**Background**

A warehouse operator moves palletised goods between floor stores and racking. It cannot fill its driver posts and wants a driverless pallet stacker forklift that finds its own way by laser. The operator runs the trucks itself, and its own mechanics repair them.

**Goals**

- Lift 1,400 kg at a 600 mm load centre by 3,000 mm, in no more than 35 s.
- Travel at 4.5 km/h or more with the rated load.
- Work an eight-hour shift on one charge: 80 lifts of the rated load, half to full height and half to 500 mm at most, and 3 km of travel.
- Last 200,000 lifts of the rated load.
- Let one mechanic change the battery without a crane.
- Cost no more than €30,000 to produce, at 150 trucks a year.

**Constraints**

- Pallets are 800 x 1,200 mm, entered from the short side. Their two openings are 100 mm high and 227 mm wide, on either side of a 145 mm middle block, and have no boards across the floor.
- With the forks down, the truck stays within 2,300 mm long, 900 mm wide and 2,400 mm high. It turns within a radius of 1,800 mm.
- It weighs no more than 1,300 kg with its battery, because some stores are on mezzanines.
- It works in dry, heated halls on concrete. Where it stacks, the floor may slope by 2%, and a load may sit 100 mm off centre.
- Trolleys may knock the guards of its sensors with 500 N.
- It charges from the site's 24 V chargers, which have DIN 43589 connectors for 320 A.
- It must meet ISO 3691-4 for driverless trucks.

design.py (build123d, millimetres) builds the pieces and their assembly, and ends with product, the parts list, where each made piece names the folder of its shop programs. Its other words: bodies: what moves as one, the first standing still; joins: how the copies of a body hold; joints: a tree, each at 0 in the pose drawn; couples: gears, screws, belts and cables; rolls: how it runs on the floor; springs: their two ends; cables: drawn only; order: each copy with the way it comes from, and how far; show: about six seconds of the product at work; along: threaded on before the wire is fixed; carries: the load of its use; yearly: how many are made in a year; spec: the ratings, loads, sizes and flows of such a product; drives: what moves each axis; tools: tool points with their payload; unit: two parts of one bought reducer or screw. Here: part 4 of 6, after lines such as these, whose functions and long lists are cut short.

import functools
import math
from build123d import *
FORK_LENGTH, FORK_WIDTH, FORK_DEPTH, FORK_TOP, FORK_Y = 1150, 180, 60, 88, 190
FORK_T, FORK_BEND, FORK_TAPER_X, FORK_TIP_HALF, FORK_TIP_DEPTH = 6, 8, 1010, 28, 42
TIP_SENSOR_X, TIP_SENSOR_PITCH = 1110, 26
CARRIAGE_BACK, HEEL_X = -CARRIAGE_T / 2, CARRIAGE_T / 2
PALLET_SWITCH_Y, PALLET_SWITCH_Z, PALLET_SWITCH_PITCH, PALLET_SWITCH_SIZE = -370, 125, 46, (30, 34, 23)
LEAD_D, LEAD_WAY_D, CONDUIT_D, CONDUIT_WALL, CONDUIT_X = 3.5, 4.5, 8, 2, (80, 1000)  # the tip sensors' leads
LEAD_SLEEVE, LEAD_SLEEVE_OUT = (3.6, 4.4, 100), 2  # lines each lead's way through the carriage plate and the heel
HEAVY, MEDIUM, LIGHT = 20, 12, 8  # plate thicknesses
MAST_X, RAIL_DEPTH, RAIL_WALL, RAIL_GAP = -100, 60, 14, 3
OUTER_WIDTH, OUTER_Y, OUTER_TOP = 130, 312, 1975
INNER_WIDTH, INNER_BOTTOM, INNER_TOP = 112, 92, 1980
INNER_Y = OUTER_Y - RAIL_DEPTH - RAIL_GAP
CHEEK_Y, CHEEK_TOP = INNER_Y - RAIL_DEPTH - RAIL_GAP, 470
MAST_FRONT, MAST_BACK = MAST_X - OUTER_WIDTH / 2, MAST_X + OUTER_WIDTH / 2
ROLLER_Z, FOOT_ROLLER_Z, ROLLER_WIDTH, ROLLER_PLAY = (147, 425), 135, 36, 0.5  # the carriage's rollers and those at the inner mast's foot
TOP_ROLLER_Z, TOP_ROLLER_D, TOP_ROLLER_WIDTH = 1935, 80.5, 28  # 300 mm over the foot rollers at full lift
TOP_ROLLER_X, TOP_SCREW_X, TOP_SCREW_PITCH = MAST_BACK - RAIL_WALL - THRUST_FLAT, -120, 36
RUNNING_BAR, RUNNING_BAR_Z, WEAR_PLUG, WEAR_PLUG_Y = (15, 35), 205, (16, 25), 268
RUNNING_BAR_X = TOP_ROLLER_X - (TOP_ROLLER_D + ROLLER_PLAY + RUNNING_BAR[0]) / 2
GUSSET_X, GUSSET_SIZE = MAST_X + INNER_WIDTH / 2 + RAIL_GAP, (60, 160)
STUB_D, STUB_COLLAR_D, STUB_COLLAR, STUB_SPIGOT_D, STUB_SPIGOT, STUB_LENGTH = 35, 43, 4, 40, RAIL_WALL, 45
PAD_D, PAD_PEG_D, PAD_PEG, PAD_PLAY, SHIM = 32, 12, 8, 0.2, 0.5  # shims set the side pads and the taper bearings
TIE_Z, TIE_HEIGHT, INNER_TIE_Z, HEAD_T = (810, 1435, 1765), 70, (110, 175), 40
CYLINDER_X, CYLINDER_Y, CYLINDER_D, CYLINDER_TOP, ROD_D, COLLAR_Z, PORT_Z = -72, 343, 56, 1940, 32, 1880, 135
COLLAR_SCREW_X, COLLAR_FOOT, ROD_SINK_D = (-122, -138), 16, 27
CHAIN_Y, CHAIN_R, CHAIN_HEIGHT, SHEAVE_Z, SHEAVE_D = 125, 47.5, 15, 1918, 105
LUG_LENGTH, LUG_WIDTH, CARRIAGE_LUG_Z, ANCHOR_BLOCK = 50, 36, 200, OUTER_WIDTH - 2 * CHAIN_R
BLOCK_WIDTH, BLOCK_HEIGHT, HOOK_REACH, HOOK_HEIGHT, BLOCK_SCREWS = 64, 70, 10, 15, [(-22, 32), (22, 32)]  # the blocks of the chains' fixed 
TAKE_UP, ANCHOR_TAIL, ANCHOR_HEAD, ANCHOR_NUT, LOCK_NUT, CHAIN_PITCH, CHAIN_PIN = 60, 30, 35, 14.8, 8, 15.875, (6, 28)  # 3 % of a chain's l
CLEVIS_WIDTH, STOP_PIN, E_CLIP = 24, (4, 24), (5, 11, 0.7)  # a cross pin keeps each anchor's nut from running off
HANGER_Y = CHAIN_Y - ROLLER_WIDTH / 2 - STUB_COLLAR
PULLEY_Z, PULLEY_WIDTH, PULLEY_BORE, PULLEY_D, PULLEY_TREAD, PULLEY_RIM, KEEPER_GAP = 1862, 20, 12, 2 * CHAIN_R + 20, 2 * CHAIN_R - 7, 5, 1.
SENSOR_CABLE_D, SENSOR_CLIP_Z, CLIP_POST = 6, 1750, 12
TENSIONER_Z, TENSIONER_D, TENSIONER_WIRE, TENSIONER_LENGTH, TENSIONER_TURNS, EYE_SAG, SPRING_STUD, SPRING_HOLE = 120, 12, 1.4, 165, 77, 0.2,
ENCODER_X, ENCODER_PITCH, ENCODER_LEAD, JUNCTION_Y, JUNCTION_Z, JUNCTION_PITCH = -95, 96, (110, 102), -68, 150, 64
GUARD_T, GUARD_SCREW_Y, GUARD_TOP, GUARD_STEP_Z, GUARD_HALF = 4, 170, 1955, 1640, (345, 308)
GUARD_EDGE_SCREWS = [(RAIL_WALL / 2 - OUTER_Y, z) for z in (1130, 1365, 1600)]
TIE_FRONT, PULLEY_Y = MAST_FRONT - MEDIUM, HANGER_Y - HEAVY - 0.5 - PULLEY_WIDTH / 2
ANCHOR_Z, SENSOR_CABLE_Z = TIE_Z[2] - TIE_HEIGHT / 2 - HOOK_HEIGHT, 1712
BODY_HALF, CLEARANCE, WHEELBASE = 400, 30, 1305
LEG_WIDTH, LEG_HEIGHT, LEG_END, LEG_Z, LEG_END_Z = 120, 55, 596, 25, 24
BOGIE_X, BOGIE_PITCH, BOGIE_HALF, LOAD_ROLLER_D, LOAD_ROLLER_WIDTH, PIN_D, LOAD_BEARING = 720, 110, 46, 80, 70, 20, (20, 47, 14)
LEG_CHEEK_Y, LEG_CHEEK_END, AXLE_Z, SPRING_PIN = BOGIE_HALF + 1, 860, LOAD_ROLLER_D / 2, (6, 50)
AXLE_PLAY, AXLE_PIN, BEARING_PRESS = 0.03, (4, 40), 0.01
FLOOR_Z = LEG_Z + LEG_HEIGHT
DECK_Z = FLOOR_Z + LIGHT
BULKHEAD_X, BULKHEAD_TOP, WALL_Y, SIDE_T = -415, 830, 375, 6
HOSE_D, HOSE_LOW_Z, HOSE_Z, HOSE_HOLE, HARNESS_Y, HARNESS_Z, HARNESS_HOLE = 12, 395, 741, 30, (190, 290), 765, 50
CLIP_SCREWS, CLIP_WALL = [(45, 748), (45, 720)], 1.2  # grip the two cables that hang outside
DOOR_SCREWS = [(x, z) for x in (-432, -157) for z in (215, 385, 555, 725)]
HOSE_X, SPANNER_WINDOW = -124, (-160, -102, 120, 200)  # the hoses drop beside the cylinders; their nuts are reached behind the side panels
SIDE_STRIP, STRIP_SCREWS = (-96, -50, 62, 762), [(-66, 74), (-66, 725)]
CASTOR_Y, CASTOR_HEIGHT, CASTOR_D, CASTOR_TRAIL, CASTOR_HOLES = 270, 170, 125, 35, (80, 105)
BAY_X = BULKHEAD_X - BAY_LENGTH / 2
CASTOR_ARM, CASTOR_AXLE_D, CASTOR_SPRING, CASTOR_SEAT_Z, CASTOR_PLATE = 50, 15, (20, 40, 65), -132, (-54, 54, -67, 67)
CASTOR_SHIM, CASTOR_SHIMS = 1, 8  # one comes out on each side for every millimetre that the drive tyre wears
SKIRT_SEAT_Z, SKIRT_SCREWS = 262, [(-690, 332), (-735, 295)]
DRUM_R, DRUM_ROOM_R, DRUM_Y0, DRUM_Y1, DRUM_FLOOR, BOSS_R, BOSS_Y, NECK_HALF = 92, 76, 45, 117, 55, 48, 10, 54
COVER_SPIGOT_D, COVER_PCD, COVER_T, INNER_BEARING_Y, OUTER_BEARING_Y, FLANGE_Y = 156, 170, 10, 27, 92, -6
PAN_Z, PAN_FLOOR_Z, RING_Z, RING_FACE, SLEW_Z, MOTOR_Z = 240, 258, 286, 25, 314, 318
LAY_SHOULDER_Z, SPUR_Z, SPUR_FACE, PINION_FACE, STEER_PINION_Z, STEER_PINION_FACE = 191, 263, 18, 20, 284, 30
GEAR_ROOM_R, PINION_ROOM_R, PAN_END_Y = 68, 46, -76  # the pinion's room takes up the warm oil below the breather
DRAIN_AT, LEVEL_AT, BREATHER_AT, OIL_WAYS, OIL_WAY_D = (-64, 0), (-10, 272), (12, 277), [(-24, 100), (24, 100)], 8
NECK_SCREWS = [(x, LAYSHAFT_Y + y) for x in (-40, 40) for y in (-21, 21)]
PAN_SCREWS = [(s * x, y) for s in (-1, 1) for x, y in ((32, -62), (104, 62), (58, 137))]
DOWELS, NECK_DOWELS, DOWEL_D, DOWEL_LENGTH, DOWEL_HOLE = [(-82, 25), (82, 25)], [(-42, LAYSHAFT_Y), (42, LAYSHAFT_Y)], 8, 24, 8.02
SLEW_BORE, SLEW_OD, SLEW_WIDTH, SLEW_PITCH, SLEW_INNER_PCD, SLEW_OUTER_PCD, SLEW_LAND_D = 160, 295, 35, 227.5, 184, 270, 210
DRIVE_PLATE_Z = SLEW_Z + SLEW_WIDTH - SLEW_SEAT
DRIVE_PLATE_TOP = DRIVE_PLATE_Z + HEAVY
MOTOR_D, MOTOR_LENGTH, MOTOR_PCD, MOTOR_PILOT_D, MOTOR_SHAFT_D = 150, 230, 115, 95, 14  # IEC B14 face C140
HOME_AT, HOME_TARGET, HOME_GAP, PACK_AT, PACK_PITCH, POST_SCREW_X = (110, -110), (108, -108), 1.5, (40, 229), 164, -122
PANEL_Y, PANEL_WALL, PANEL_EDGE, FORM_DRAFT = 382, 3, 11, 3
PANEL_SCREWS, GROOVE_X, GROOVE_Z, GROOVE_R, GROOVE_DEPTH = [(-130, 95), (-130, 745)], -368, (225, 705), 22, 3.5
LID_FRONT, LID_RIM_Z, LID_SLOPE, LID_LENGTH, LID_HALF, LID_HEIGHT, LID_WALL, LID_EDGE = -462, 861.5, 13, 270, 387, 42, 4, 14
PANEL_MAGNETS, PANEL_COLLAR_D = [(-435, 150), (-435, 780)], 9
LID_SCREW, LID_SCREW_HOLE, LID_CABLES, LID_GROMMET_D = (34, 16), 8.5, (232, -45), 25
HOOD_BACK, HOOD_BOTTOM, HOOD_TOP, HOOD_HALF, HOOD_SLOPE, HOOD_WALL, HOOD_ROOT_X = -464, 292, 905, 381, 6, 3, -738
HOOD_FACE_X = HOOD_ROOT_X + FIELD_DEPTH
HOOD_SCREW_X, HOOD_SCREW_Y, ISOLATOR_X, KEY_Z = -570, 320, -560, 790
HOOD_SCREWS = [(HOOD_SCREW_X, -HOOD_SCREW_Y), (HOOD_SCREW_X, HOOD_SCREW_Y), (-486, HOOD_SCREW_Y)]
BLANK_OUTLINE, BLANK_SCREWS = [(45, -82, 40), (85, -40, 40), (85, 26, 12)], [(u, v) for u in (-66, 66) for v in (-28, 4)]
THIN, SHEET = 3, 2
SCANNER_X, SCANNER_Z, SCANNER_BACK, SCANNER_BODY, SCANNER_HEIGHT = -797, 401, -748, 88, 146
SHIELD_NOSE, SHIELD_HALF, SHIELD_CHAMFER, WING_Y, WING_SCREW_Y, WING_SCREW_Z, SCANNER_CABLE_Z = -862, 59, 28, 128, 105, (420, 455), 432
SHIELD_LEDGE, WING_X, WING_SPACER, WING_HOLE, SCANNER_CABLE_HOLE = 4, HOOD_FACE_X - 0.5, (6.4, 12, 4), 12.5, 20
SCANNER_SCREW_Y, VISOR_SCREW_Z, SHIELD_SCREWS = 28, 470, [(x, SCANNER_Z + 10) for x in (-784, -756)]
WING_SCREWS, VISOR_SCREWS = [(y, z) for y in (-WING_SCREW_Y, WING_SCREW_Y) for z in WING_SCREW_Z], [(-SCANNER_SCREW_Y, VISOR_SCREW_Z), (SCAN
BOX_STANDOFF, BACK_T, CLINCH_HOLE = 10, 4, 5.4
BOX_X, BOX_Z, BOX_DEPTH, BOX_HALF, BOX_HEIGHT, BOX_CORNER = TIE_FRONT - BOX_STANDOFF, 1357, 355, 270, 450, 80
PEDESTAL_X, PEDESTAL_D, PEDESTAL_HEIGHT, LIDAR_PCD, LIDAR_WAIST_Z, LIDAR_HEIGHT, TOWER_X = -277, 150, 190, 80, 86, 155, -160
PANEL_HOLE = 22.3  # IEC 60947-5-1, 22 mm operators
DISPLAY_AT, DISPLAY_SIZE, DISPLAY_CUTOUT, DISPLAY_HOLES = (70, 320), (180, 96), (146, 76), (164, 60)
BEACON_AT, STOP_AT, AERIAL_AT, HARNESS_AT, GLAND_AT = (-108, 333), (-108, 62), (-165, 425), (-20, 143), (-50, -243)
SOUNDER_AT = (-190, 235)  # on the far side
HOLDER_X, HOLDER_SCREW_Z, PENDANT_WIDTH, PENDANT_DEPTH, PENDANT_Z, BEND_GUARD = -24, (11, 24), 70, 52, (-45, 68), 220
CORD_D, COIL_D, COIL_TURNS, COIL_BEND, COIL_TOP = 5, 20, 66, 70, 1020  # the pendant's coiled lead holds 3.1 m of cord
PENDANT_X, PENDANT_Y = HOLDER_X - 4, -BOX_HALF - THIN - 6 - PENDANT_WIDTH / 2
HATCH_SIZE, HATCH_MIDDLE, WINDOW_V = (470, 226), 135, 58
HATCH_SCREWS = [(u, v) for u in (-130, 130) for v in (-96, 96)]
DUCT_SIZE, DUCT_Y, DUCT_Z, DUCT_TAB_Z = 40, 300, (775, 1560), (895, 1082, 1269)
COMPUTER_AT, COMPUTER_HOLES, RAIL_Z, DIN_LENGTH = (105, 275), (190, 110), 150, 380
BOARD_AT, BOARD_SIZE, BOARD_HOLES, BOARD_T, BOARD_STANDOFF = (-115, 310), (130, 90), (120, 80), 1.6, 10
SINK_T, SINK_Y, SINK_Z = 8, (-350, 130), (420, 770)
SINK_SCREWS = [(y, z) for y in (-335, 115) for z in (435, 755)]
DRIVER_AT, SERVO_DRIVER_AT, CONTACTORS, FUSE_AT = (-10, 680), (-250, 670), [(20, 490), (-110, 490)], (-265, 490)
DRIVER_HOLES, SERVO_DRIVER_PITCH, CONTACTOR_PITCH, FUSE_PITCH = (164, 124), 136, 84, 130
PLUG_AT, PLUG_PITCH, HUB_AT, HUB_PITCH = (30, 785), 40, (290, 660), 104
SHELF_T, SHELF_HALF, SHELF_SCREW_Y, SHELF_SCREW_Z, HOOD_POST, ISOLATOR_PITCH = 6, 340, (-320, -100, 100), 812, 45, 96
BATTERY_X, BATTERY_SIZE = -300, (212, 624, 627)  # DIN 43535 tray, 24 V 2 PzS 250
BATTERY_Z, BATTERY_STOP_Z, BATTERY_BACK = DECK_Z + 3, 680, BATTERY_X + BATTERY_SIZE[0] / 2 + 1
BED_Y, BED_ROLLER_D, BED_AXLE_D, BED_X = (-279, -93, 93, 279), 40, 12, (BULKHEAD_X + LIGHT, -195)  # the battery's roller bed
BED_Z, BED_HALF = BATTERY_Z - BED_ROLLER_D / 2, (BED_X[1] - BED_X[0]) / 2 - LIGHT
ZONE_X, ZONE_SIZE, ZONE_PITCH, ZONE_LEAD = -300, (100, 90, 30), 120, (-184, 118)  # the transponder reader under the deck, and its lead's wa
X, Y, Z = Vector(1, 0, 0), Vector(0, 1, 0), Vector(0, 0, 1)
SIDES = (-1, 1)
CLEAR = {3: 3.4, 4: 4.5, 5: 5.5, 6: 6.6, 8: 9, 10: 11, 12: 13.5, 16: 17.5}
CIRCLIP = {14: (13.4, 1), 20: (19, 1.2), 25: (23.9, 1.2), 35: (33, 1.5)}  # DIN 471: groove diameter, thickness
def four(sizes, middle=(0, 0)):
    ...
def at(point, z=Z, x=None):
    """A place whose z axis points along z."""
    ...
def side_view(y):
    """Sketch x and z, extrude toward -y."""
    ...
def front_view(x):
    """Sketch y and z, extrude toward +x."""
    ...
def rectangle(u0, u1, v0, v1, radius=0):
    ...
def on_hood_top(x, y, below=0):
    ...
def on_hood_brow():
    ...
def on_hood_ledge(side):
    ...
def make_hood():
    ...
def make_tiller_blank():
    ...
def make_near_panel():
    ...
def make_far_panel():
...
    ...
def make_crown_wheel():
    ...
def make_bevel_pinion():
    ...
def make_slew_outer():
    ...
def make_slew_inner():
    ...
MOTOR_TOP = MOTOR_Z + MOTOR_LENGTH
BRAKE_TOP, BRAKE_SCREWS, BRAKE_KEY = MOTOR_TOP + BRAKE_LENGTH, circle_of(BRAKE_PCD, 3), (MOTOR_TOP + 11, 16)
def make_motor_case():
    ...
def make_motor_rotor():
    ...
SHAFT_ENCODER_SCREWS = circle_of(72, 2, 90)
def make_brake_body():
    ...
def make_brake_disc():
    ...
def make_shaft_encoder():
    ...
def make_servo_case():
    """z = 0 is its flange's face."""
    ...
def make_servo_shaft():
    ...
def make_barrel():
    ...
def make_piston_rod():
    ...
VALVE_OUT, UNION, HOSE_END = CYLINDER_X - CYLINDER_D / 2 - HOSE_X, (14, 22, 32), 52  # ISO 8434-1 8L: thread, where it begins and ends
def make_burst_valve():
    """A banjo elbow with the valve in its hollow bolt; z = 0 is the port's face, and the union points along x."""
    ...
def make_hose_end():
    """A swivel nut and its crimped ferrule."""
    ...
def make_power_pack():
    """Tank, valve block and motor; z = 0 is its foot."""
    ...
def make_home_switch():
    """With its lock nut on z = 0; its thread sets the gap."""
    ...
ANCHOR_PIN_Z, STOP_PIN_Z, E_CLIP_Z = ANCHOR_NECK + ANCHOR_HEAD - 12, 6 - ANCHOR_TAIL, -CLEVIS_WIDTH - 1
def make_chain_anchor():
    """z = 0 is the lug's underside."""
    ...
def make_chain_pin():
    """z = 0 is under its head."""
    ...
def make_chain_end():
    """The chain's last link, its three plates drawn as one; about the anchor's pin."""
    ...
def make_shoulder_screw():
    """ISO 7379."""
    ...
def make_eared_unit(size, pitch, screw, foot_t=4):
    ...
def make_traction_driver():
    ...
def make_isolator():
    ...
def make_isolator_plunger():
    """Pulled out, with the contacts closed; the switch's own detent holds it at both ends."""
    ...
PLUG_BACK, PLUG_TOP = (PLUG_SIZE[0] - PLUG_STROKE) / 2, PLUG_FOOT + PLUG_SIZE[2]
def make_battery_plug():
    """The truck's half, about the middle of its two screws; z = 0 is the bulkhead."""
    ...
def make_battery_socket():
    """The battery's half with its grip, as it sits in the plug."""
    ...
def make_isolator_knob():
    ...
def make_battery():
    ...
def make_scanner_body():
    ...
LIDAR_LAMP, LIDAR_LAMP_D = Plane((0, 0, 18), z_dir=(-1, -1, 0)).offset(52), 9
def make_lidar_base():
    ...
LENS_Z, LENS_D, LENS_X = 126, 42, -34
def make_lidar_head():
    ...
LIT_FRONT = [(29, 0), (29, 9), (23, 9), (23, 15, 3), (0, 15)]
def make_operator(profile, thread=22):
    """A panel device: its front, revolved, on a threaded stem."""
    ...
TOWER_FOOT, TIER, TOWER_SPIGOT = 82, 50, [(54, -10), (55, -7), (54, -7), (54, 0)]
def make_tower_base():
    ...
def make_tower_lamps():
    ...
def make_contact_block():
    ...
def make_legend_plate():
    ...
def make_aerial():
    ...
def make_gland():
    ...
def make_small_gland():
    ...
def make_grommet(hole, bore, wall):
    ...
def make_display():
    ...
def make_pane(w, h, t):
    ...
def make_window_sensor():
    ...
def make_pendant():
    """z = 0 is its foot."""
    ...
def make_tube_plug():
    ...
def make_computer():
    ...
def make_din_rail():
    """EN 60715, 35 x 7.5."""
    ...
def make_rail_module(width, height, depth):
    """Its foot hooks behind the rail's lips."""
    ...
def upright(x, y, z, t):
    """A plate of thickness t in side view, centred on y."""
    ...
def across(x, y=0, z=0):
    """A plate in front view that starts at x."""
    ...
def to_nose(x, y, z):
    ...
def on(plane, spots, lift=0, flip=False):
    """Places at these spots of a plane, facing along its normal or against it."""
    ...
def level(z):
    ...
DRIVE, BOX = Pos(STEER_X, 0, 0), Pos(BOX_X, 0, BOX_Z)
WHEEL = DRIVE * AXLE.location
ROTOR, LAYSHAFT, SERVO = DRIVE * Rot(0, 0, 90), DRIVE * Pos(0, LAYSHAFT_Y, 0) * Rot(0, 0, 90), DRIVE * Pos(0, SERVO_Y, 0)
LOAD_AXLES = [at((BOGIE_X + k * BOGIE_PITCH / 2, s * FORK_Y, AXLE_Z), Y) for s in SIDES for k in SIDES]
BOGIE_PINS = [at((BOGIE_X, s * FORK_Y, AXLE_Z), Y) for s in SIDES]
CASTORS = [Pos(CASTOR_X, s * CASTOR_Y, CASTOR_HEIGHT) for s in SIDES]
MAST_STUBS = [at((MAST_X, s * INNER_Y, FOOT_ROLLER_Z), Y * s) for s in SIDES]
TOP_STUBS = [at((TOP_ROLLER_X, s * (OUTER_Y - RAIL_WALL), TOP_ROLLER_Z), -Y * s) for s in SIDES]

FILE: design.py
CARRIAGE_STUBS = [at((MAST_X, s * CHEEK_Y, z), Y * s) for s in SIDES for z in ROLLER_Z]
SHEAVE_STUBS = [at((MAST_X, s * HANGER_Y, SHEAVE_Z), Y * s) for s in SIDES]
STUBS, PADDED_STUBS, SEAT = MAST_STUBS + CARRIAGE_STUBS + SHEAVE_STUBS, MAST_STUBS + TOP_STUBS + CARRIAGE_STUBS, Pos(0, 0, STUB_COLLAR)
SHEAVE_SEATS = [p * SEAT * Pos(0, 0, z) for p in SHEAVE_STUBS for z in (0, ROLLER_WIDTH - SHEAVE_BEARING[2])]
LOAD_SEATS = [p * Pos(0, 0, z) for p in LOAD_AXLES for z in (-LOAD_ROLLER_WIDTH / 2, LOAD_ROLLER_WIDTH / 2 - LOAD_BEARING[2])]
LAY_SEATS, OUTER_SEAT = [LAYSHAFT * at((0, 0, LOWER_CUP_Z), -Z), LAYSHAFT * Pos(0, 0, UPPER_CUP_Z)], WHEEL * at((0, 0, OUTER_CUP_Y), -Z)
BLOCKS = [Pos(MAST_X - CHAIN_R, s * CHAIN_Y, ANCHOR_Z) for s in SIDES]
LUGS = [Pos(MAST_X + CHAIN_R, y, CARRIAGE_LUG_Z) for y in (-CHAIN_Y, CHAIN_Y, 0)]
ANCHORS = BLOCKS + LUGS[:2]
CHAIN_PINS = [p * at((0, CLEVIS_WIDTH / 2, ANCHOR_PIN_Z), Y) for p in ANCHORS]
WEAR_SPOTS = [(s * WEAR_PLUG_Y, TOP_ROLLER_Z) for s in SIDES]
SENSOR_CLIP = at((MAST_FRONT + CLIP_POST, SENSOR_CLIP_Y, SENSOR_CLIP_Z), X, Z)

TENSIONER = Pos(CARRIAGE_BACK - SPRING_EYE, TENSIONER_Y, TENSIONER_Z + SPRING_HOLE / 2 - EYE_SAG)
CABLE_GRIP = TENSIONER * at((0, CLIP_WALL, TENSIONER_LENGTH + CLEAR[4] / 2 - EYE_SAG), -Y, Z)
HEEL, PLUG = Pos(HEEL_X, 0, 0), across(BULKHEAD_X + LIGHT, *PLUG_AT)
BED = [across(sum(BED_X) / 2, y, BED_Z) for y in BED_Y]
OIL_PLUGS = [WHEEL * Pos(*DRAIN_AT, DRUM_Y1 + COVER_T), DRIVE * side_view(PAN_END_Y).location * Pos(*LEVEL_AT)]
CYLINDERS = [Pos(CYLINDER_X, s * CYLINDER_Y, 0) for s in SIDES]
PULLEY = at((MAST_X, HANGER_Y - HEAVY, PULLEY_Z), -Y)
MAST_ROLLER, CARRIAGE_ROLLER = ((STUB_D, width - 2 * RAIL_WALL - ROLLER_PLAY, ROLLER_WIDTH) for width in (OUTER_WIDTH, INNER_WIDTH))
TOP_ROLLER, TOP_SEAT = (STUB_D, TOP_ROLLER_D, TOP_ROLLER_WIDTH), Pos(0, 0, TOP_SEAT_Z)
SINK_X, WALL_OUT = BULKHEAD_X - SINK_T, WALL_Y + SIDE_T
CLIPS = [to_nose(MAST_FRONT - LIGHT, *spot) for spot in CLIP_SCREWS]
HOSE_CLIPS = [at((x, -WALL_Y, z), Y, way) for (x, z), way in zip(HOSE_CLIP_SCREWS, (-Z, LID.x_dir, LID.x_dir))]
BROW, ISOLATOR = on_hood_brow().location, on_shelf(ISOLATOR_X, 0).location
LIDAR_Z = BOX_HEIGHT + PEDESTAL_HEIGHT + LIGHT
LIDAR = BOX * Pos(PEDESTAL_X, 0, LIDAR_Z)
BOX_FACE = lambda y, z: BOX * to_nose(-BOX_DEPTH, y, z)
BOX_SIDE = lambda s, spot: BOX * at((spot[0], s * BOX_HALF, spot[1]), Y * s)
BOX_INSIDE = lambda y, z: BOX * to_nose(-BACK_T, y, z)
BEHIND = lambda t: Pos(0, 0, -t) * Rot(180, 0, 0)
WINDOW, TOWER, GLAND = BOX * SLOPE.location * Pos(0, WINDOW_V, SHEET), BOX * Pos(TOWER_X, 0, BOX_HEIGHT), BOX * at((*GLAND_AT, 0), -Z)
BOARD, SENSOR_GLAND = BOX_INSIDE(*BOARD_AT) * Pos(0, 0, BOARD_STANDOFF), BOX_INSIDE(PULLEY_Y, SENSOR_CABLE_Z - BOX_Z)
MODULE_Y = {"converter": 110, "safety": 0, "radio": -110}
PENDANT = BOX * Pos(PENDANT_X, PENDANT_Y, PENDANT_Z[0])
cap, button = functools.partial(make_screw, "ISO4762"), functools.partial(make_screw, "ISO7380")


def copies(piece, places, frame=Location()):
    return [frame * place * piece for place in places]


if __name__ == "__main__":
    assembly = Compound(children=[
        # Chassis
        Pos(0, 0, FLOOR_Z) * make_deck(),  # Deck-1
        *copies(make_leg(), [at((0, -FORK_Y, FLOOR_Z), -Z), Pos(0, FORK_Y, LEG_Z)]),  # Leg
        Pos(0, 0, LEG_Z) * make_leg_tie(),  # Leg tie-1
        *copies(make_leg_end(), [across(LEG_END, s * FORK_Y) for s in SIDES]),  # Leg end
        *copies(make_leg_cheek(), [upright(BOGIE_X, s * FORK_Y + k * (LEG_CHEEK_Y + HEAVY / 2), AXLE_Z, HEAVY) for s in SIDES for k in SIDES]),  # Leg cheek
        across(BULKHEAD_X) * make_bulkhead(),  # Bulkhead-1
        across(MAST_FRONT - LIGHT) * make_back_wall(),  # Back wall-1
        Pos(0, -WALL_Y, 0) * Rot(90, 0, 0) * make_near_side_plate(),  # Near side plate-1
        Pos(0, WALL_Y, 0) * Rot(-90, 0, 0) * make_far_side_plate(),  # Far side plate-1
        *copies(make_battery_guide(), [upright(BATTERY_X, BATTERY_SIZE[1] / 2 + 7, DECK_Z, MEDIUM), across(BATTERY_BACK, 0, DECK_Z)]),  # Battery guide
        Pos(0, 0, BATTERY_STOP_Z) * make_battery_stop(),  # Battery stop-1
        *copies(make_roller_cradle(), [p * Pos(0, 0, z) for p in BED for z in (-BED_HALF - LIGHT, BED_HALF)]),  # Roller cradle
        *copies(make_battery_roller_axle(), BED),  # Battery roller axle
        *copies(make_battery_roller(), BED),  # Battery roller
        *copies(make_castor_bracket(), [Pos(BAY_X, 0, 0) * Rot(0, 0, turn) for turn in (180, 0)]),  # Castor bracket
        *copies(make_skirt_bracket(), [Pos(0, 0, SKIRT_SEAT_Z + MEDIUM) * Rot(180, 0, 0), Pos(0, 0, SKIRT_SEAT_Z)]),  # Skirt bracket
        Pos(MAST_X, -OUTER_Y, FLOOR_Z) * make_near_outer_rail(),  # Near outer rail-1
        Pos(MAST_X, OUTER_Y, FLOOR_Z) * Rot(0, 0, 180) * make_far_outer_rail(),  # Far outer rail-1
        *copies(make_mast_gusset(), [across(GUSSET_X, RAIL_DEPTH - OUTER_Y, FLOOR_Z), to_nose(GUSSET_X + MEDIUM, OUTER_Y - RAIL_DEPTH, FLOOR_Z)]),  # Mast gusset
        *copies(make_mast_tie(), [across(TIE_FRONT, 0, z) for z in TIE_Z[:2]]),  # Mast tie
        *copies(make_cylinder_foot(), [p * Pos(0, 0, DECK_Z) for p in CYLINDERS]),  # Cylinder foot
        *copies(make_cylinder_collar(), [CYLINDERS[0] * at((0, 0, COLLAR_Z + MEDIUM), -Z), CYLINDERS[1] * Pos(0, 0, COLLAR_Z)]),  # Cylinder collar
        *copies(cap(6, 25), [at((x, s * (OUTER_Y + COLLAR_FOOT), COLLAR_Z + MEDIUM / 2), Y * s) for s in SIDES for x in COLLAR_SCREW_X]),  # Collar screw
        across(TIE_FRONT, 0, TIE_Z[2]) * make_anchor_tie(),  # Anchor tie-1
        *copies(make_anchor_block(), BLOCKS),  # Anchor block
        *copies(cap(10, 45), [p * q for p in BLOCKS for q in on(front_view(ANCHOR_BLOCK / 2), BLOCK_SCREWS)]),  # Block screw
        SENSOR_CLIP * Pos(0, 0, -CLIP_POST) * make_standoff(4, 7, CLIP_POST, 8),  # Clip post-1
        SENSOR_CLIP * make_p_clip(SENSOR_CABLE_D),  # Sensor clip-1
        *copies(make_top_stub(), TOP_STUBS),  # Top stub
        *copies(make_inner_ring(*TOP_ROLLER), [p * TOP_SEAT for p in TOP_STUBS]),  # Top roller hub
        *copies(make_outer_ring(*TOP_ROLLER), [p * TOP_SEAT for p in TOP_STUBS]),  # Top roller
        *copies(cap(10, 25), [at((TOP_SCREW_X, s * OUTER_Y, TOP_ROLLER_Z + k * TOP_SCREW_PITCH / 2), Y * s) for s in SIDES for k in SIDES]),  # Top stub screw
        *copies(make_wear_plug(), on(front_view(RUNNING_BAR_X - (RUNNING_BAR[0] + ROLLER_PLAY) / 2), WEAR_SPOTS, flip=True)),  # Wear plug
        # Bogies and castors
        *copies(make_bogie_plate(), [upright(BOGIE_X, s * FORK_Y + k * (BOGIE_HALF - LIGHT / 2), AXLE_Z, LIGHT) for s in SIDES for k in SIDES]),  # Bogie plate
        *copies(make_roller_axle(), LOAD_AXLES),  # Roller axle
        *copies(sleeve(2.4, *AXLE_PIN), [Pos(BOGIE_X + j * BOGIE_PITCH / 2, s * FORK_Y + k * (BOGIE_HALF - LIGHT / 2), AXLE_Z - AXLE_PIN[1] / 2) for s in SIDES for k in SIDES for j in SIDES]),  # Axle pin
        *copies(make_roller_spacer(), [p * Pos(0, 0, LOAD_BEARING[2] - LOAD_ROLLER_WIDTH / 2) for p in LOAD_AXLES]),  # Roller spacer
        *copies(make_load_roller(), LOAD_AXLES),  # Load roller
        *copies(make_inner_ring(*LOAD_BEARING), LOAD_SEATS),  # 6204 inner ring
        *copies(make_outer_ring(*LOAD_BEARING), LOAD_SEATS),  # 6204 outer ring
        *copies(sleeve(PIN_D + 0.1, 28, 3), [p * Pos(0, 0, z) for p in LOAD_AXLES for z in (-LOAD_ROLLER_WIDTH / 2 - 3, LOAD_ROLLER_WIDTH / 2)]),  # Roller shim
        *copies(make_bogie_pin(), BOGIE_PINS),  # Bogie pin
        *copies(sleeve(3.6, *SPRING_PIN), [Pos(BOGIE_X, s * FORK_Y + k * (LEG_CHEEK_Y + HEAVY / 2), AXLE_Z - 20) for s in SIDES for k in SIDES]),  # Spring pin
        *copies(make_castor_shim(), [p * Pos(0, 0, k * CASTOR_SHIM) * Rot(0, 0, turn) for p, turn in zip(CASTORS, (180, 0)) for k in range(CASTOR_SHIMS)]),  # Castor shim
        *copies(make_castor_plate(), CASTORS),  # Castor plate
        *copies(make_castor_fork(), CASTORS),  # Castor fork
        *copies(make_castor_arm(), CASTORS),  # Castor arm
        *copies(sleeve(*CASTOR_SPRING), [p * Pos(CASTOR_SPRING_X, 0, CASTOR_SEAT_Z) for p in CASTORS]),  # Castor spring
        *copies(make_castor_wheel(), [p * CASTOR_AXLE.location for p in CASTORS]),  # Castor wheel
        *copies(cap(10, 25), [p * q for p in CASTORS for q in on(level(-6), four(CASTOR_HOLES), flip=True)]),  # Castor screw
        # Inner mast and carriage
        *copies(make_inner_rail(), [Pos(MAST_X, s * INNER_Y, INNER_BOTTOM) * Rot(0, 0, 90 + 90 * s) for s in SIDES]),  # Inner rail
        *copies(make_running_bar(), [Pos(RUNNING_BAR_X, s * (INNER_Y + RUNNING_BAR[1] / 2), RUNNING_BAR_Z) for s in SIDES]),  # Running bar
        across(MAST_X - INNER_WIDTH / 2) * make_inner_tie(),  # Inner tie-1
        Pos(0, 0, INNER_TOP) * make_mast_head(),  # Mast head-1
        *copies(make_sheave_hanger(), [upright(MAST_X, s * (HANGER_Y - HEAVY / 2), SHEAVE_Z, HEAVY) for s in SIDES]),  # Sheave hanger
        *copies(make_stub(), STUBS),  # Stub
        *copies(make_circlip(STUB_D), [p * Pos(0, 0, STUB_CLIP_Z) for p in PADDED_STUBS + SHEAVE_STUBS]),  # Circlip 35
        *copies(make_pad_shim(), [p * Pos(0, 0, STUB_LENGTH) for p in PADDED_STUBS]),  # Pad shim
        *copies(make_side_pad(), [p * Pos(0, 0, STUB_LENGTH + SHIM) for p in PADDED_STUBS]),  # Side pad
        *copies(make_inner_ring(*MAST_ROLLER), [p * SEAT for p in MAST_STUBS]),  # Mast roller hub
        *copies(make_outer_ring(*MAST_ROLLER), [p * SEAT for p in MAST_STUBS]),  # Mast roller
        *copies(make_inner_ring(*CARRIAGE_ROLLER), [p * SEAT for p in CARRIAGE_STUBS]),  # Carriage roller hub
        *copies(make_outer_ring(*CARRIAGE_ROLLER), [p * SEAT for p in CARRIAGE_STUBS]),  # Carriage roller
        *copies(make_sheave(), [p * SEAT for p in SHEAVE_STUBS]),  # Sheave
        *copies(make_inner_ring(*SHEAVE_BEARING), SHEAVE_SEATS),  # 6007 inner ring
        *copies(make_outer_ring(*SHEAVE_BEARING), SHEAVE_SEATS),  # 6007 outer ring
        *copies(make_sheave_spacer(), [p * SEAT * Pos(0, 0, SHEAVE_BEARING[2]) for p in SHEAVE_STUBS]),  # Sheave spacer
        PULLEY * Pos(0, 0, 0.5) * make_cable_pulley(),  # Cable pulley-1
        PULLEY * make_shoulder_screw(),  # Pulley screw-1
        *copies(sleeve(3.6, *SPRING_PIN), on(level(-HEAVY), KEEPERS), PULLEY),  # Keeper pin
        *copies(make_chain_lug(), LUGS),  # Chain lug
        *copies(make_chain_anchor(), ANCHORS),  # Chain anchor
        *copies(make_nut(16, 24, ANCHOR_NUT), [p * Pos(0, 0, -ANCHOR_NUT) for p in ANCHORS]),  # Anchor nut
        *copies(make_nut(16, 24, LOCK_NUT), [*(p * Pos(0, 0, TIE_HEIGHT) for p in BLOCKS), *(p * Pos(0, 0, HEAVY) for p in LUGS[:2]), *on(front_view(MAST_FRONT), WEAR_SPOTS, flip=True)]),  # Lock nut
        *copies(sleeve(2.4, *STOP_PIN), [p * at((0, -STOP_PIN[1] / 2, STOP_PIN_Z), Y) for p in ANCHORS]),  # Anchor pin
        *copies(make_chain_end(), [p * Pos(0, 0, ANCHOR_PIN_Z) for p in ANCHORS]),  # Chain end
        *copies(make_chain_pin(), CHAIN_PINS),  # Chain pin
        *copies(make_e_clip(), [p * Pos(0, 0, E_CLIP_Z) for p in CHAIN_PINS]),  # Chain clip
        across(CARRIAGE_BACK) * make_carriage_plate(),  # Carriage plate-1
        *copies(make_carriage_cheek(), [upright(0, s * (CHEEK_Y - HEAVY / 2), 0, HEAVY) for s in SIDES]),  # Carriage cheek
        *copies(make_fork(), [Pos(0, s * FORK_Y, FORK_TOP) for s in SIDES], HEEL),  # Fork
        *copies(make_fork_bar(), [upright(0, s * FORK_Y + k * (FORK_WIDTH / 2 - FORK_T - HEAVY / 2), FORK_TOP - FORK_DEPTH, HEAVY) for s in SIDES for k in SIDES], HEEL),  # Fork bar
        *copies(make_eared_unit((14, 24, 22), TIP_SENSOR_PITCH, 4), [at((TIP_SENSOR_X, s * FORK_Y, FORK_TOP - FORK_T), -Z, Y) for s in SIDES], HEEL),  # Tip sensor
        *copies(make_lead_conduit(), [across(CONDUIT_X[0], s * CONDUIT_Y, LEAD_Z) for s in SIDES], HEEL),  # Lead conduit
        *copies(sleeve(*LEAD_SLEEVE), [across(CARRIAGE_BACK - LEAD_SLEEVE_OUT, s * LEAD_WAY_Y, LEAD_WAY_Z) for s in SIDES]),  # Lead sleeve
        at((CARRIAGE_BACK - 4, PALLET_SWITCH_Y, PALLET_SWITCH_Z), X, Z) * make_eared_unit(PALLET_SWITCH_SIZE, PALLET_SWITCH_PITCH, 4),  # Pallet switch-1
        to_nose(CARRIAGE_BACK, JUNCTION_Y, JUNCTION_Z) * make_eared_unit((48, 48, 45), JUNCTION_PITCH, 4),  # Carriage junction-1
        at((CARRIAGE_BACK, TENSIONER_Y, TENSIONER_Z), -X, Z) * make_spring_anchor(),  # Spring anchor-1
        TENSIONER * make_tension_spring(),  # Tension spring-1
        CABLE_GRIP * make_p_clip(SENSOR_CABLE_D),  # Cable grip-1
        *copies(cap(4, 10), [*on(level(FORK_TOP - FORK_T - 4), [(HEEL_X + TIP_SENSOR_X, s * FORK_Y + k * TIP_SENSOR_PITCH / 2) for s in SIDES for k in SIDES], flip=True),
                             *on(front_view(CARRIAGE_BACK - 4), PALLET_SWITCH_SCREWS + JUNCTION_SCREWS, flip=True)]),  # Sensor screw
        Pos(ENCODER_X, 0, DECK_Z) * Rot(0, 0, 90) * make_eared_unit((72, 80, 80), ENCODER_PITCH, 6),  # Height encoder-1
        at((ZONE_X, 0, FLOOR_Z), -Z) * make_eared_unit(ZONE_SIZE, ZONE_PITCH, 6),  # Zone reader-1
        # Hydraulics
        *copies(make_barrel(), CYLINDERS),  # Cylinder barrel
        *copies(make_piston_rod(), CYLINDERS),  # Piston rod
        *copies(make_countersunk_screw(12, 55), [p * Pos(0, 0, INNER_TOP + HEAD_T) for p in CYLINDERS]),  # Rod screw
        *copies(cap(10, 30), [p * at((0, 0, FLOOR_Z), -Z) for p in CYLINDERS]),  # Foot screw
        *copies(make_burst_valve(), [p * at((-CYLINDER_D / 2, 0, PORT_Z), -X, Z) for p in CYLINDERS]),  # Burst valve
        *copies(make_hose_end(), [Pos(HOSE_X, s * CYLINDER_Y, PORT_Z + UNION[1]) for s in SIDES]),  # Hose end
        DRIVE * Pos(*PACK_AT, DRIVE_PLATE_TOP) * make_power_pack(),  # Power pack-1
        *copies(cap(10, 25), on(level(DRIVE_PLATE_TOP + 8), PACK_SCREWS), DRIVE),  # Pack screw
        # Drive unit
        DRIVE * Pos(0, 0, DRIVE_PLATE_Z) * make_drive_plate(),  # Drive plate-1
        *copies(cap(10, 30), on(level(DRIVE_PLATE_TOP), DRIVE_PLATE_SCREWS), DRIVE),  # Drive plate screw
        DRIVE * Pos(0, 0, SLEW_Z) * make_slew_outer(),  # Slewing outer ring-1
        DRIVE * Pos(0, 0, SLEW_Z) * make_slew_inner(),  # Slewing inner ring-1
        *copies(cap(10, 40), on(level(SLEW_Z + 10.8), SLEW_OUTER_SCREWS, flip=True) + on(level(RING_Z + RING_SINK), SLEW_INNER_SCREWS, flip=True), DRIVE),  # Slewing screw
        DRIVE * Pos(*SLEW_INNER_SCREWS[0], SLEW_Z + SLEW_WIDTH) * cap(10, 10),  # Steering stop-1
        DRIVE * make_ring_gear(),  # Ring gear-1
        DRIVE * make_motor_case(),  # Traction motor-1
        ROTOR * make_motor_rotor(),  # Traction rotor-1
        *copies(cap(8, 35), on(level(RING_Z + RING_SINK), MOTOR_SCREWS, flip=True), DRIVE),  # Motor screw
        ROTOR * Pos(0, 0, MOTOR_KEY[0]) * make_key(MOTOR_SHAFT_D, MOTOR_KEY[1]),  # Motor key-1
        ROTOR * Pos(0, 0, SPUR_Z) * make_motor_pinion(),  # Motor pinion-1
        ROTOR * Pos(0, 0, SPUR_Z - CIRCLIP[MOTOR_SHAFT_D][1]) * make_circlip(MOTOR_SHAFT_D),  # Circlip 14-1
        ROTOR * Pos(0, 0, BRAKE_KEY[0]) * make_key(20, BRAKE_KEY[1]),  # Short key-1
        DRIVE * Pos(0, 0, MOTOR_TOP) * make_brake_body(),  # Brake-1
        ROTOR * Pos(0, 0, MOTOR_TOP) * make_brake_disc(),  # Brake disc-1
        *copies(cap(6, 60), on(level(BRAKE_TOP), BRAKE_SCREWS), DRIVE),  # Brake screw
        DRIVE * Pos(0, 0, BRAKE_TOP) * make_shaft_encoder(),  # Motor encoder-1
        *copies(cap(4, 8), on(level(BRAKE_TOP + 2), SHAFT_ENCODER_SCREWS), DRIVE),  # Encoder screw
        DRIVE * make_gear_pan(),  # Gear pan-1
        *copies(revolved(chamfered_pin(DOWEL_D, DOWEL_LENGTH / 2)), on(level(RING_Z), DOWELS) + on(level(PAN_Z), NECK_DOWELS), DRIVE),  # Pan dowel
        *copies(cap(10, 60), on(level(PAN_Z), PAN_SCREWS, flip=True), DRIVE),  # Pan screw
        DRIVE * make_gear_housing(),  # Gear housing-1
        *copies(cap(10, 30), on(level(PAN_FLOOR_Z - 8), NECK_SCREWS), DRIVE),  # Neck screw
        LAYSHAFT * make_bevel_pinion(),  # Bevel pinion-1
        *copies(make_cone(*LAY_BEARING), LAY_SEATS),  # 30204 cone
        *copies(make_cup(*LAY_BEARING), LAY_SEATS),  # 30204 cup
        LAYSHAFT * Pos(0, 0, LOWER_CUP_Z) * sleeve(37, 46.9, SHIM),  # Layshaft shim-1
        *copies(make_bore_circlip(), [Pos(0, 0, z) for z in LAY_CLIP_Z], LAYSHAFT),  # Bore circlip
        LAYSHAFT * Pos(0, 0, LAY_SPACER_Z) * make_layshaft_spacer(),  # Layshaft spacer-1
        LAYSHAFT * Pos(0, 0, LAY_SPACER_Z + LAY_SPACER) * sleeve(20.1, 28, SHIM),  # Cone shim-1
        LAYSHAFT * Pos(0, 0, LAY_KEY[0]) * make_key(20, LAY_KEY[1]),  # Layshaft key-1
        LAYSHAFT * Pos(0, 0, SPUR_Z) * make_spur_gear(),  # Spur gear-1
        LAYSHAFT * Pos(0, 0, LAY_NUT_Z) * make_slotted_nut(),  # Layshaft nut-1
        SERVO * Pos(0, 0, STEER_PINION_Z - CIRCLIP[20][1]) * make_circlip(20),  # Circlip 20-1
        WHEEL * make_wheel_axle(),  # Wheel axle-1

        WHEEL * Pos(0, 0, SEAL_Y) * sleeve(AXLE_SEAL[0], AXLE_SEAL[1] + 0.2, AXLE_SEAL[2]),  # Axle seal-1
        WHEEL * Pos(0, 0, INNER_BEARING_Y) * make_cone(*INNER_BEARING),  # 30207 cone-1
        WHEEL * Pos(0, 0, INNER_BEARING_Y) * make_cup(*INNER_BEARING),  # 30207 cup-1
        WHEEL * Pos(0, 0, INNER_SEAT_Y) * sleeve(56, 71.9, SHIM),  # Crown shim-1
        WHEEL * Pos(0, 0, CROWN_KEY[0]) * make_key(CROWN_BORE, CROWN_KEY[1]),  # Crown key-1
        WHEEL * make_crown_wheel(),  # Crown wheel-1
        OUTER_SEAT * make_cone(*OUTER_BEARING),  # 30205 cone-1
        OUTER_SEAT * make_cup(*OUTER_BEARING),  # 30205 cup-1
        WHEEL * Pos(0, 0, OUTER_CUP_Y) * sleeve(42, 51.9, SHIM),  # Axle shim-1
        WHEEL * Pos(0, 0, AXLE_CLIP_Y) * make_circlip(OUTER_BEARING[0]),  # Circlip 25-1
        WHEEL * make_housing_cover(),  # Housing cover-1
        WHEEL * Pos(0, 0, O_RING_Y) * make_o_ring(*O_RING),  # Cover seal-1
        *copies(cap(6, 20), on(level(DRUM_Y1 + COVER_T), COVER_SCREWS), WHEEL),  # Cover screw
        *copies(sleeve(12.2, 16, 1.5), OIL_PLUGS),  # Plug ring
        *copies(make_oil_plug(), [p * Pos(0, 0, 1.5) for p in OIL_PLUGS]),  # Oil plug
        DRIVE * side_view(PAN_END_Y).location * Pos(*BREATHER_AT) * make_breather(),  # Breather-1
        WHEEL * make_wheel_rim(),  # Wheel rim-1
        WHEEL * make_tyre(),  # Tyre-1
        *copies(cap(12, 25), on(level(FLANGE_Y - WHEEL_WEB), WHEEL_SCREWS, flip=True), WHEEL),  # Wheel screw
        SERVO * Pos(0, 0, DRIVE_PLATE_TOP) * make_servo_case(),  # Steering servo-1
        SERVO * make_servo_shaft(),  # Steering shaft-1
        *copies(cap(6, 20), on(level(DRIVE_PLATE_TOP + 10), SERVO_SCREWS), DRIVE),  # Servo screw
        SERVO * Pos(0, 0, SERVO_KEY[0]) * make_key(20, SERVO_KEY[1]),  # Steering key-1
        SERVO * Pos(0, 0, STEER_PINION_Z) * make_steering_pinion(),  # Steering pinion-1
        DRIVE * Pos(*HOME_AT, DRIVE_PLATE_TOP) * make_home_switch(),  # Home switch-1
        DRIVE * Pos(*HOME_TARGET, RING_Z + RING_FACE) * cap(4, 6),  # Home target-1
        # Power electrics
        across(SINK_X) * make_heat_plate(),  # Heat plate-1
        *copies(cap(8, 16), on(front_view(SINK_X), SINK_SCREWS, flip=True)),  # Bulkhead screw
        *copies(sleeve(8.4, 16, 1.6), on(front_view(BULKHEAD_X - SHELF_T), SHELF_SCREWS, flip=True)),  # Shelf washer
        *copies(cap(8, 16), on(front_view(BULKHEAD_X - SHELF_T - 1.6), SHELF_SCREWS, flip=True)),  # Shelf screw
        *copies(make_grommet(HARNESS_HOLE, 44, LIGHT), on(front_view(BULKHEAD_X + LIGHT), HARNESS_WAYS)),  # Bulkhead grommet
        *copies(make_grommet(HOSE_HOLE, 24, LIGHT), on(front_view(BULKHEAD_X + LIGHT), HOSE_WAYS[1:]) + on(front_view(MAST_FRONT), HOSE_WAYS)),  # Hose grommet
        across(MAST_FRONT, *ENCODER_LEAD) * make_grommet(16, 12, LIGHT),  # Encoder grommet-1
        Pos(*ZONE_LEAD, DECK_Z) * make_grommet(12, 8, LIGHT),  # Deck grommet-1
        CLIPS[0] * make_p_clip(10),  # Harness clip-1
        CLIPS[1] * make_p_clip(CORD_D),  # Pendant clip-1
        *copies(cap(4, 10), [p * Pos(0, 0, 2 * CLIP_WALL) for p in (*CLIPS, SENSOR_CLIP)]),  # Clip screw
        *copies(make_p_clip(HOSE_D), HOSE_CLIPS),  # Hose clip
        *copies(cap(4, 8), [p * Pos(0, 0, 2 * CLIP_WALL) for p in HOSE_CLIPS]),  # Hose clip screw
        to_nose(SINK_X, *DRIVER_AT) * make_traction_driver(),  # Traction driver-1
        *copies(cap(6, 16), on(front_view(SINK_X - 10), SINK_TAPS[:4], flip=True)),  # Driver screw
        at((SINK_X, *SERVO_DRIVER_AT), -X, Z) * make_eared_unit((112, 90, 45), SERVO_DRIVER_PITCH, 6),  # Steering driver-1
        *copies(make_eared_unit((60, 60, 62), CONTACTOR_PITCH, 6), [to_nose(SINK_X, *spot) for spot in CONTACTORS]),  # Main contactor
        to_nose(SINK_X, *FUSE_AT) * make_eared_unit((106, 42, 48), FUSE_PITCH, 6),  # Fuse holder-1
        to_nose(BULKHEAD_X, *HUB_AT) * make_eared_unit((80, 80, 42), HUB_PITCH, 6),  # Body junction-1
        PLUG * make_battery_plug(),  # Battery plug-1
        PLUG * make_battery_socket(),  # Battery socket-1
        *copies(cap(6, 60), on(front_view(BULKHEAD_X + LIGHT + PLUG_TOP - 4), PLUG_SCREWS)),  # Plug screw
        *copies(cap(6, 10), [*on(front_view(SINK_X - 4), SINK_TAPS[4:], flip=True), *on(front_view(BULKHEAD_X - 4), HUB_SCREWS, flip=True),
                             *on(level(DECK_Z + 4), ENCODER_SCREWS), *on(on_shelf(ISOLATOR_X, 0), [(0, s * ISOLATOR_PITCH / 2) for s in SIDES], 4),
                             *on(level(FLOOR_Z - 4), ZONE_SCREWS, flip=True)]),  # Unit screw
        Pos(BATTERY_X, 0, BATTERY_Z) * make_battery(),  # Battery-1
        upright(0, -WALL_OUT - SIDE_T / 2, 0, SIDE_T) * make_battery_door(),  # Battery door-1
        *copies(button(6, 12), on(side_view(-WALL_OUT - SIDE_T), DOOR_SCREWS)),  # Door screw
        Location() * make_shelf(),  # Shelf-1
        ISOLATOR * Rot(0, 0, 90) * make_isolator(),  # Isolator-1
        ISOLATOR * make_isolator_plunger(),  # Isolator plunger-1
        ISOLATOR * Pos(0, 0, HOOD_POST) * make_isolator_knob(),  # Isolator knob-1
        # Covers
        Location() * make_skirt(),  # Skirt-1
        *copies(cap(10, 30), on(level(SKIRT_SEAT_Z + MEDIUM), [(x, s * y) for s in SIDES for x, y in SKIRT_SCREWS])),  # Skirt screw
        *copies(make_standoff(6, 10, HOOD_POST, SHELF_T), [on_shelf(*spot).location for spot in HOOD_SCREWS]),  # Hood post
        Location() * make_hood(),  # Hood-1
        *copies(make_flanged_screw(12), [*(on_hood_top(*spot).location for spot in HOOD_SCREWS), *(on_hood_ledge(s).offset(0.05).location for s in SIDES)]),  # Hood screw
        BROW * make_tiller_blank(),  # Tiller blank-1
        *copies(button(4, 10), on(level(THIN), BLANK_SCREWS), BROW),  # Blank screw
        *copies(make_nut(4, 7, 3.2), on(level(-HOOD_WALL), BLANK_SCREWS, flip=True), BROW),  # Blank nut
        to_nose(HOOD_FACE_X, 0, SCANNER_CABLE_Z) * make_grommet(SCANNER_CABLE_HOLE, 10, HOOD_WALL),  # Scanner grommet-1
        BROW * Pos(0, 0, THIN) * make_operator([(30, 0), (30, 8, 2), (18, 10), (18, 14), (0, 14)]),  # Key switch-1
        LID.location * make_battery_lid(),  # Battery lid-1
        *copies(make_thumb_screw(), [LID.location * at((LID_SCREW[0], s * WALL_OUT, LID_SCREW[1]), Y * s) for s in SIDES]),  # Lid screw
        LID.location * Pos(*LID_CABLES, LID_HEIGHT) * make_grommet(LID_GROMMET_D, 21, LID_WALL),  # Lid grommet-1
        Pos(0, -PANEL_Y, 0) * Rot(90, 0, 0) * make_near_panel(),  # Near panel-1
        Pos(0, PANEL_Y, 0) * Rot(-90, 0, 0) * make_far_panel(),  # Far panel-1
        *copies(make_panel_spacer(), [at((x, s * WALL_OUT, z), Y * s) for s in SIDES for x, z in PANEL_SCREWS]),  # Panel spacer
        *copies(revolved(rectangle(0, 20, 0, PANEL_POST)), [at((x, s * WALL_OUT, z), Y * s) for s in SIDES for x, z in PANEL_MAGNETS]),  # Panel magnet
        *copies(make_flanged_screw(25), [at((x, s * BODY_HALF, z), Y * s) for s in SIDES for x, z in PANEL_SCREWS]),  # Panel screw
        *copies(make_side_strip(), [upright(0, s * (WALL_OUT + SHEET / 2), 0, SHEET) for s in SIDES]),  # Side strip
        *copies(button(6, 8), [at((x, s * (WALL_OUT + SHEET), z), Y * s) for s in SIDES for x, z in STRIP_SCREWS]),  # Strip screw
        across(TIE_FRONT - GUARD_T) * make_mast_guard(),  # Mast guard-1
        *copies(sleeve(6.4, 18, 1.6), on(front_view(TIE_FRONT - GUARD_T), GUARD_SCREWS + GUARD_EDGE_SCREWS, flip=True)),  # Guard washer
        *copies(button(6, 16), on(front_view(TIE_FRONT - GUARD_T - 1.6), GUARD_SCREWS, flip=True)),  # Guard screw
        *copies(sleeve(6.4, 12, MEDIUM), on(front_view(TIE_FRONT), GUARD_EDGE_SCREWS)),  # Guard spacer
        *copies(button(6, 30), on(front_view(TIE_FRONT - GUARD_T - 1.6), GUARD_EDGE_SCREWS, flip=True)),  # Guard edge screw
        # Safety scanner
        *copies(make_scanner_post(), [Pos(POST_X, s * WING_SCREW_Y, DRIVE_PLATE_TOP) for s in SIDES]),  # Scanner post
        *copies(make_ledge_tab(), [on_hood_ledge(s).offset(-HOOD_WALL - POST_T).location for s in SIDES]),  # Ledge tab
        *copies(cap(6, 16), on(level(DRIVE_PLATE_TOP + POST_T), POST_SCREWS), DRIVE),  # Post screw
        Location() * make_scanner_shield(),  # Scanner shield-1
        Pos(0, 0, SCANNER_Z - THIN) * make_shield_floor(),  # Shield floor-1
        Location() * make_scanner_body(),  # Safety scanner-1
        Location() * make_scanner_visor(),  # Scanner visor-1
        *copies(button(5, 10), on(front_view(SCANNER_BACK + THIN), VISOR_SCREWS)),  # Scanner screw
        *copies(button(4, 10), [at((x, s * SHIELD_HALF, z), Y * s) for s in SIDES for x, z in SHIELD_SCREWS]),  # Shield screw
        *copies(sleeve(*WING_SPACER), on(front_view(WING_X), WING_SCREWS)),  # Wing spacer
        *copies(button(6, 16), on(front_view(WING_X - THIN), WING_SCREWS, flip=True)),  # Wing screw
        # Control box
        *copies(sleeve(8.4, 20, BOX_STANDOFF), on(front_view(BOX_X), BOX_SCREWS + DUCT_SCREWS)),  # Box spacer
        *copies(cap(8, 25), on(front_view(BOX_X - BACK_T), BOX_SCREWS, flip=True)),  # Box screw
        *copies(cap(8, 20), on(front_view(BOX_X - SHEET), DUCT_SCREWS, flip=True)),  # Duct screw
        Pos(BOX_X - DUCT_SIZE / 2, DUCT_Y, DUCT_Z[0]) * make_duct(),  # Duct-1
        *copies(make_duct_tab(), [across(BOX_X, DUCT_Y, z) for z in DUCT_TAB_Z]),  # Duct tab
        Pos(BOX_X - DUCT_SIZE / 2, DUCT_Y, DUCT_Z[1]) * make_tube_plug(),  # Duct plug-1
        *copies(make_grommet(PANEL_HOLE, 12, SHEET), [BOX_SIDE(1, HARNESS_AT), BOX * at((HARNESS_AT[0], DUCT_Y - DUCT_SIZE / 2, HARNESS_AT[1]), -Y)]),  # Harness grommet
        BOX * make_box_back(),  # Box back-1
        SENSOR_GLAND * make_small_gland(),  # Sensor gland-1
        SENSOR_GLAND * BEHIND(BACK_T) * make_nut(12, 15, 4),  # Sensor gland nut-1
        BOX * make_box_wrap(),  # Box wrap-1
        BOX * Pos(0, 0, BOX_HEIGHT - THIN) * make_box_top(),  # Box top-1
        BOX * make_box_floor(),  # Box floor-1
        *copies(button(4, 8), on(level(BOX_HEIGHT), LIP_SCREWS) + on(level(0), LIP_SCREWS, flip=True), BOX),  # Lip screw
        BOX * SLOPE.location * make_hatch(),  # Hatch-1
        *copies(make_clinch_nut(), on(SLOPE, HATCH_SCREWS, -THIN, True) + on(side_view(-BOX_HALF - THIN), HOLDER_SCREWS), BOX),  # Clinch nut
        *copies(button(4, 8), on(SLOPE, HATCH_SCREWS, SHEET) + on(side_view(SHEET - BOX_HALF), HOLDER_SCREWS, flip=True), BOX),  # Hatch screw
        BOX * Pos(PEDESTAL_X, 0, BOX_HEIGHT) * make_pedestal(),  # Pedestal-1
        LIDAR * Pos(0, 0, -LIGHT) * make_pedestal_cap(),  # Pedestal cap-1
        LIDAR * make_lidar_base(),  # Lidar base-1
        LIDAR * LIDAR_LAMP.location * revolved([(0, 0), (LIDAR_LAMP_D, 0), (LIDAR_LAMP_D, 6, 2), (0, 6)]),  # Lidar lamp-1
        LIDAR * make_lidar_head(),  # Lidar head-1
        LIDAR * to_nose(LENS_X, 0, LENS_Z) * revolved([(0, 0), (LENS_D, 0), (LENS_D, 3), (20, 7, 40), (0, 7)]),  # Lidar lens-1
        *copies(cap(6, 16), on(level(-LIGHT), LIDAR_SCREWS, flip=True), LIDAR),  # Lidar screw
        TOWER * make_tower_base(),  # Tower base-1
        TOWER * Pos(0, 0, TOWER_FOOT) * make_tower_lamps(),  # Tower lamps-1
        *copies(make_operator([(66, 0), (66, 20), (58, 22), (56, 80, 26), (0, 80)]), [BOX_SIDE(s, BEACON_AT) for s in SIDES]),  # Beacon
        BOX_SIDE(1, SOUNDER_AT) * make_operator([(45, 0), (45, 22, 3), (34, 22), (12, 12), (0, 12)]),  # Sounder-1
        *copies(sleeve(PANEL_HOLE, 60, 1), [BOX_SIDE(s, STOP_AT) for s in SIDES]),  # Stop disc
        *copies(make_operator([(29, 0), (29, 11), (22, 11), (22, 20), (40, 20), (40, 38, 7), (0, 39)]), [BOX_SIDE(s, STOP_AT) * Pos(0, 0, 1) for s in SIDES]),  # Stop button
        *copies(make_legend_plate(), [BOX_FACE(*spot) for spot in LIT_BUTTONS]),  # Legend plate
        BOX_FACE(*LIT_BUTTONS[0]) * Pos(0, 0, 1) * make_operator(LIT_FRONT),  # Red button-1
        BOX_FACE(*LIT_BUTTONS[1]) * Pos(0, 0, 1) * make_operator(LIT_FRONT),  # Amber button-1
        BOX_FACE(*LIT_BUTTONS[2]) * Pos(0, 0, 1) * make_operator(LIT_FRONT),  # White button-1
        *copies(make_operator([(29, 0), (29, 5, 1.5), (22, 5), (22, 4), (0, 4)]), [BOX_FACE(*spot) for spot in BLACK_BUTTONS]),  # Black button
        *copies(make_contact_block(), [*(BOX_FACE(*spot) * BEHIND(SHEET) for spot in LIT_BUTTONS + BLACK_BUTTONS), *(BOX_SIDE(s, STOP_AT) * BEHIND(SHEET) for s in SIDES), BROW * BEHIND(HOOD_WALL)]),  # Contact block
        *copies(make_nut(22, 27, 6), [*(BOX_SIDE(s, BEACON_AT) * BEHIND(SHEET) for s in SIDES), TOWER * BEHIND(THIN), WINDOW * BEHIND(SHEET), BOX_SIDE(1, SOUNDER_AT) * BEHIND(SHEET)]),  # Panel nut
        WINDOW * make_window_sensor(),  # Down sensor-1
        BOX_SIDE(-1, AERIAL_AT) * make_aerial(),  # Aerial-1
        GLAND * make_gland(),  # Cable gland-1
        *copies(make_nut(16, 20, 5), [BOX_SIDE(-1, AERIAL_AT) * BEHIND(SHEET), GLAND * BEHIND(THIN)]),  # Gland nut
        BOX_FACE(*DISPLAY_AT) * make_display(),  # Display-1
        BOX_FACE(*DISPLAY_AT) * Pos(0, 0, 10) * make_pane(110, 60, 1),  # Display glass-1
        *copies(button(4, 8), on(front_view(SHEET - BOX_DEPTH), four(DISPLAY_HOLES, DISPLAY_AT)), BOX),  # Display screw
        BOX * make_pendant_holder(),  # Pendant holder-1
        PENDANT * make_pendant(),  # Pendant-1
        BOX_INSIDE(*COMPUTER_AT) * make_computer(),  # Computer-1
        BOX_INSIDE(0, RAIL_Z) * make_din_rail(),  # DIN rail-1
        *copies(button(4, 8), on(front_view(-BACK_T - 4), four(COMPUTER_HOLES, COMPUTER_AT), flip=True), BOX),  # Computer screw
        *copies(button(4, 5), on(front_view(-BACK_T - 1), DIN_SCREWS, flip=True), BOX),  # Rail screw
        BOX_INSIDE(MODULE_Y["converter"], RAIL_Z) * make_rail_module(52, 90, 62),  # DC converter-1
        BOX_INSIDE(MODULE_Y["safety"], RAIL_Z) * make_rail_module(90, 96, 110),  # Safety controller-1
        BOX_INSIDE(MODULE_Y["radio"], RAIL_Z) * make_rail_module(40, 96, 90),  # Radio-1
        *copies(make_standoff(3, 5.5, BOARD_STANDOFF, BACK_T), on(level(-BOARD_STANDOFF), four(BOARD_HOLES)), BOARD),  # Board post
        BOARD * make_interface_board(),  # Interface board-1
        *copies(button(3, 6), on(level(BOARD_T), four(BOARD_HOLES)), BOARD),  # Board screw
    ])
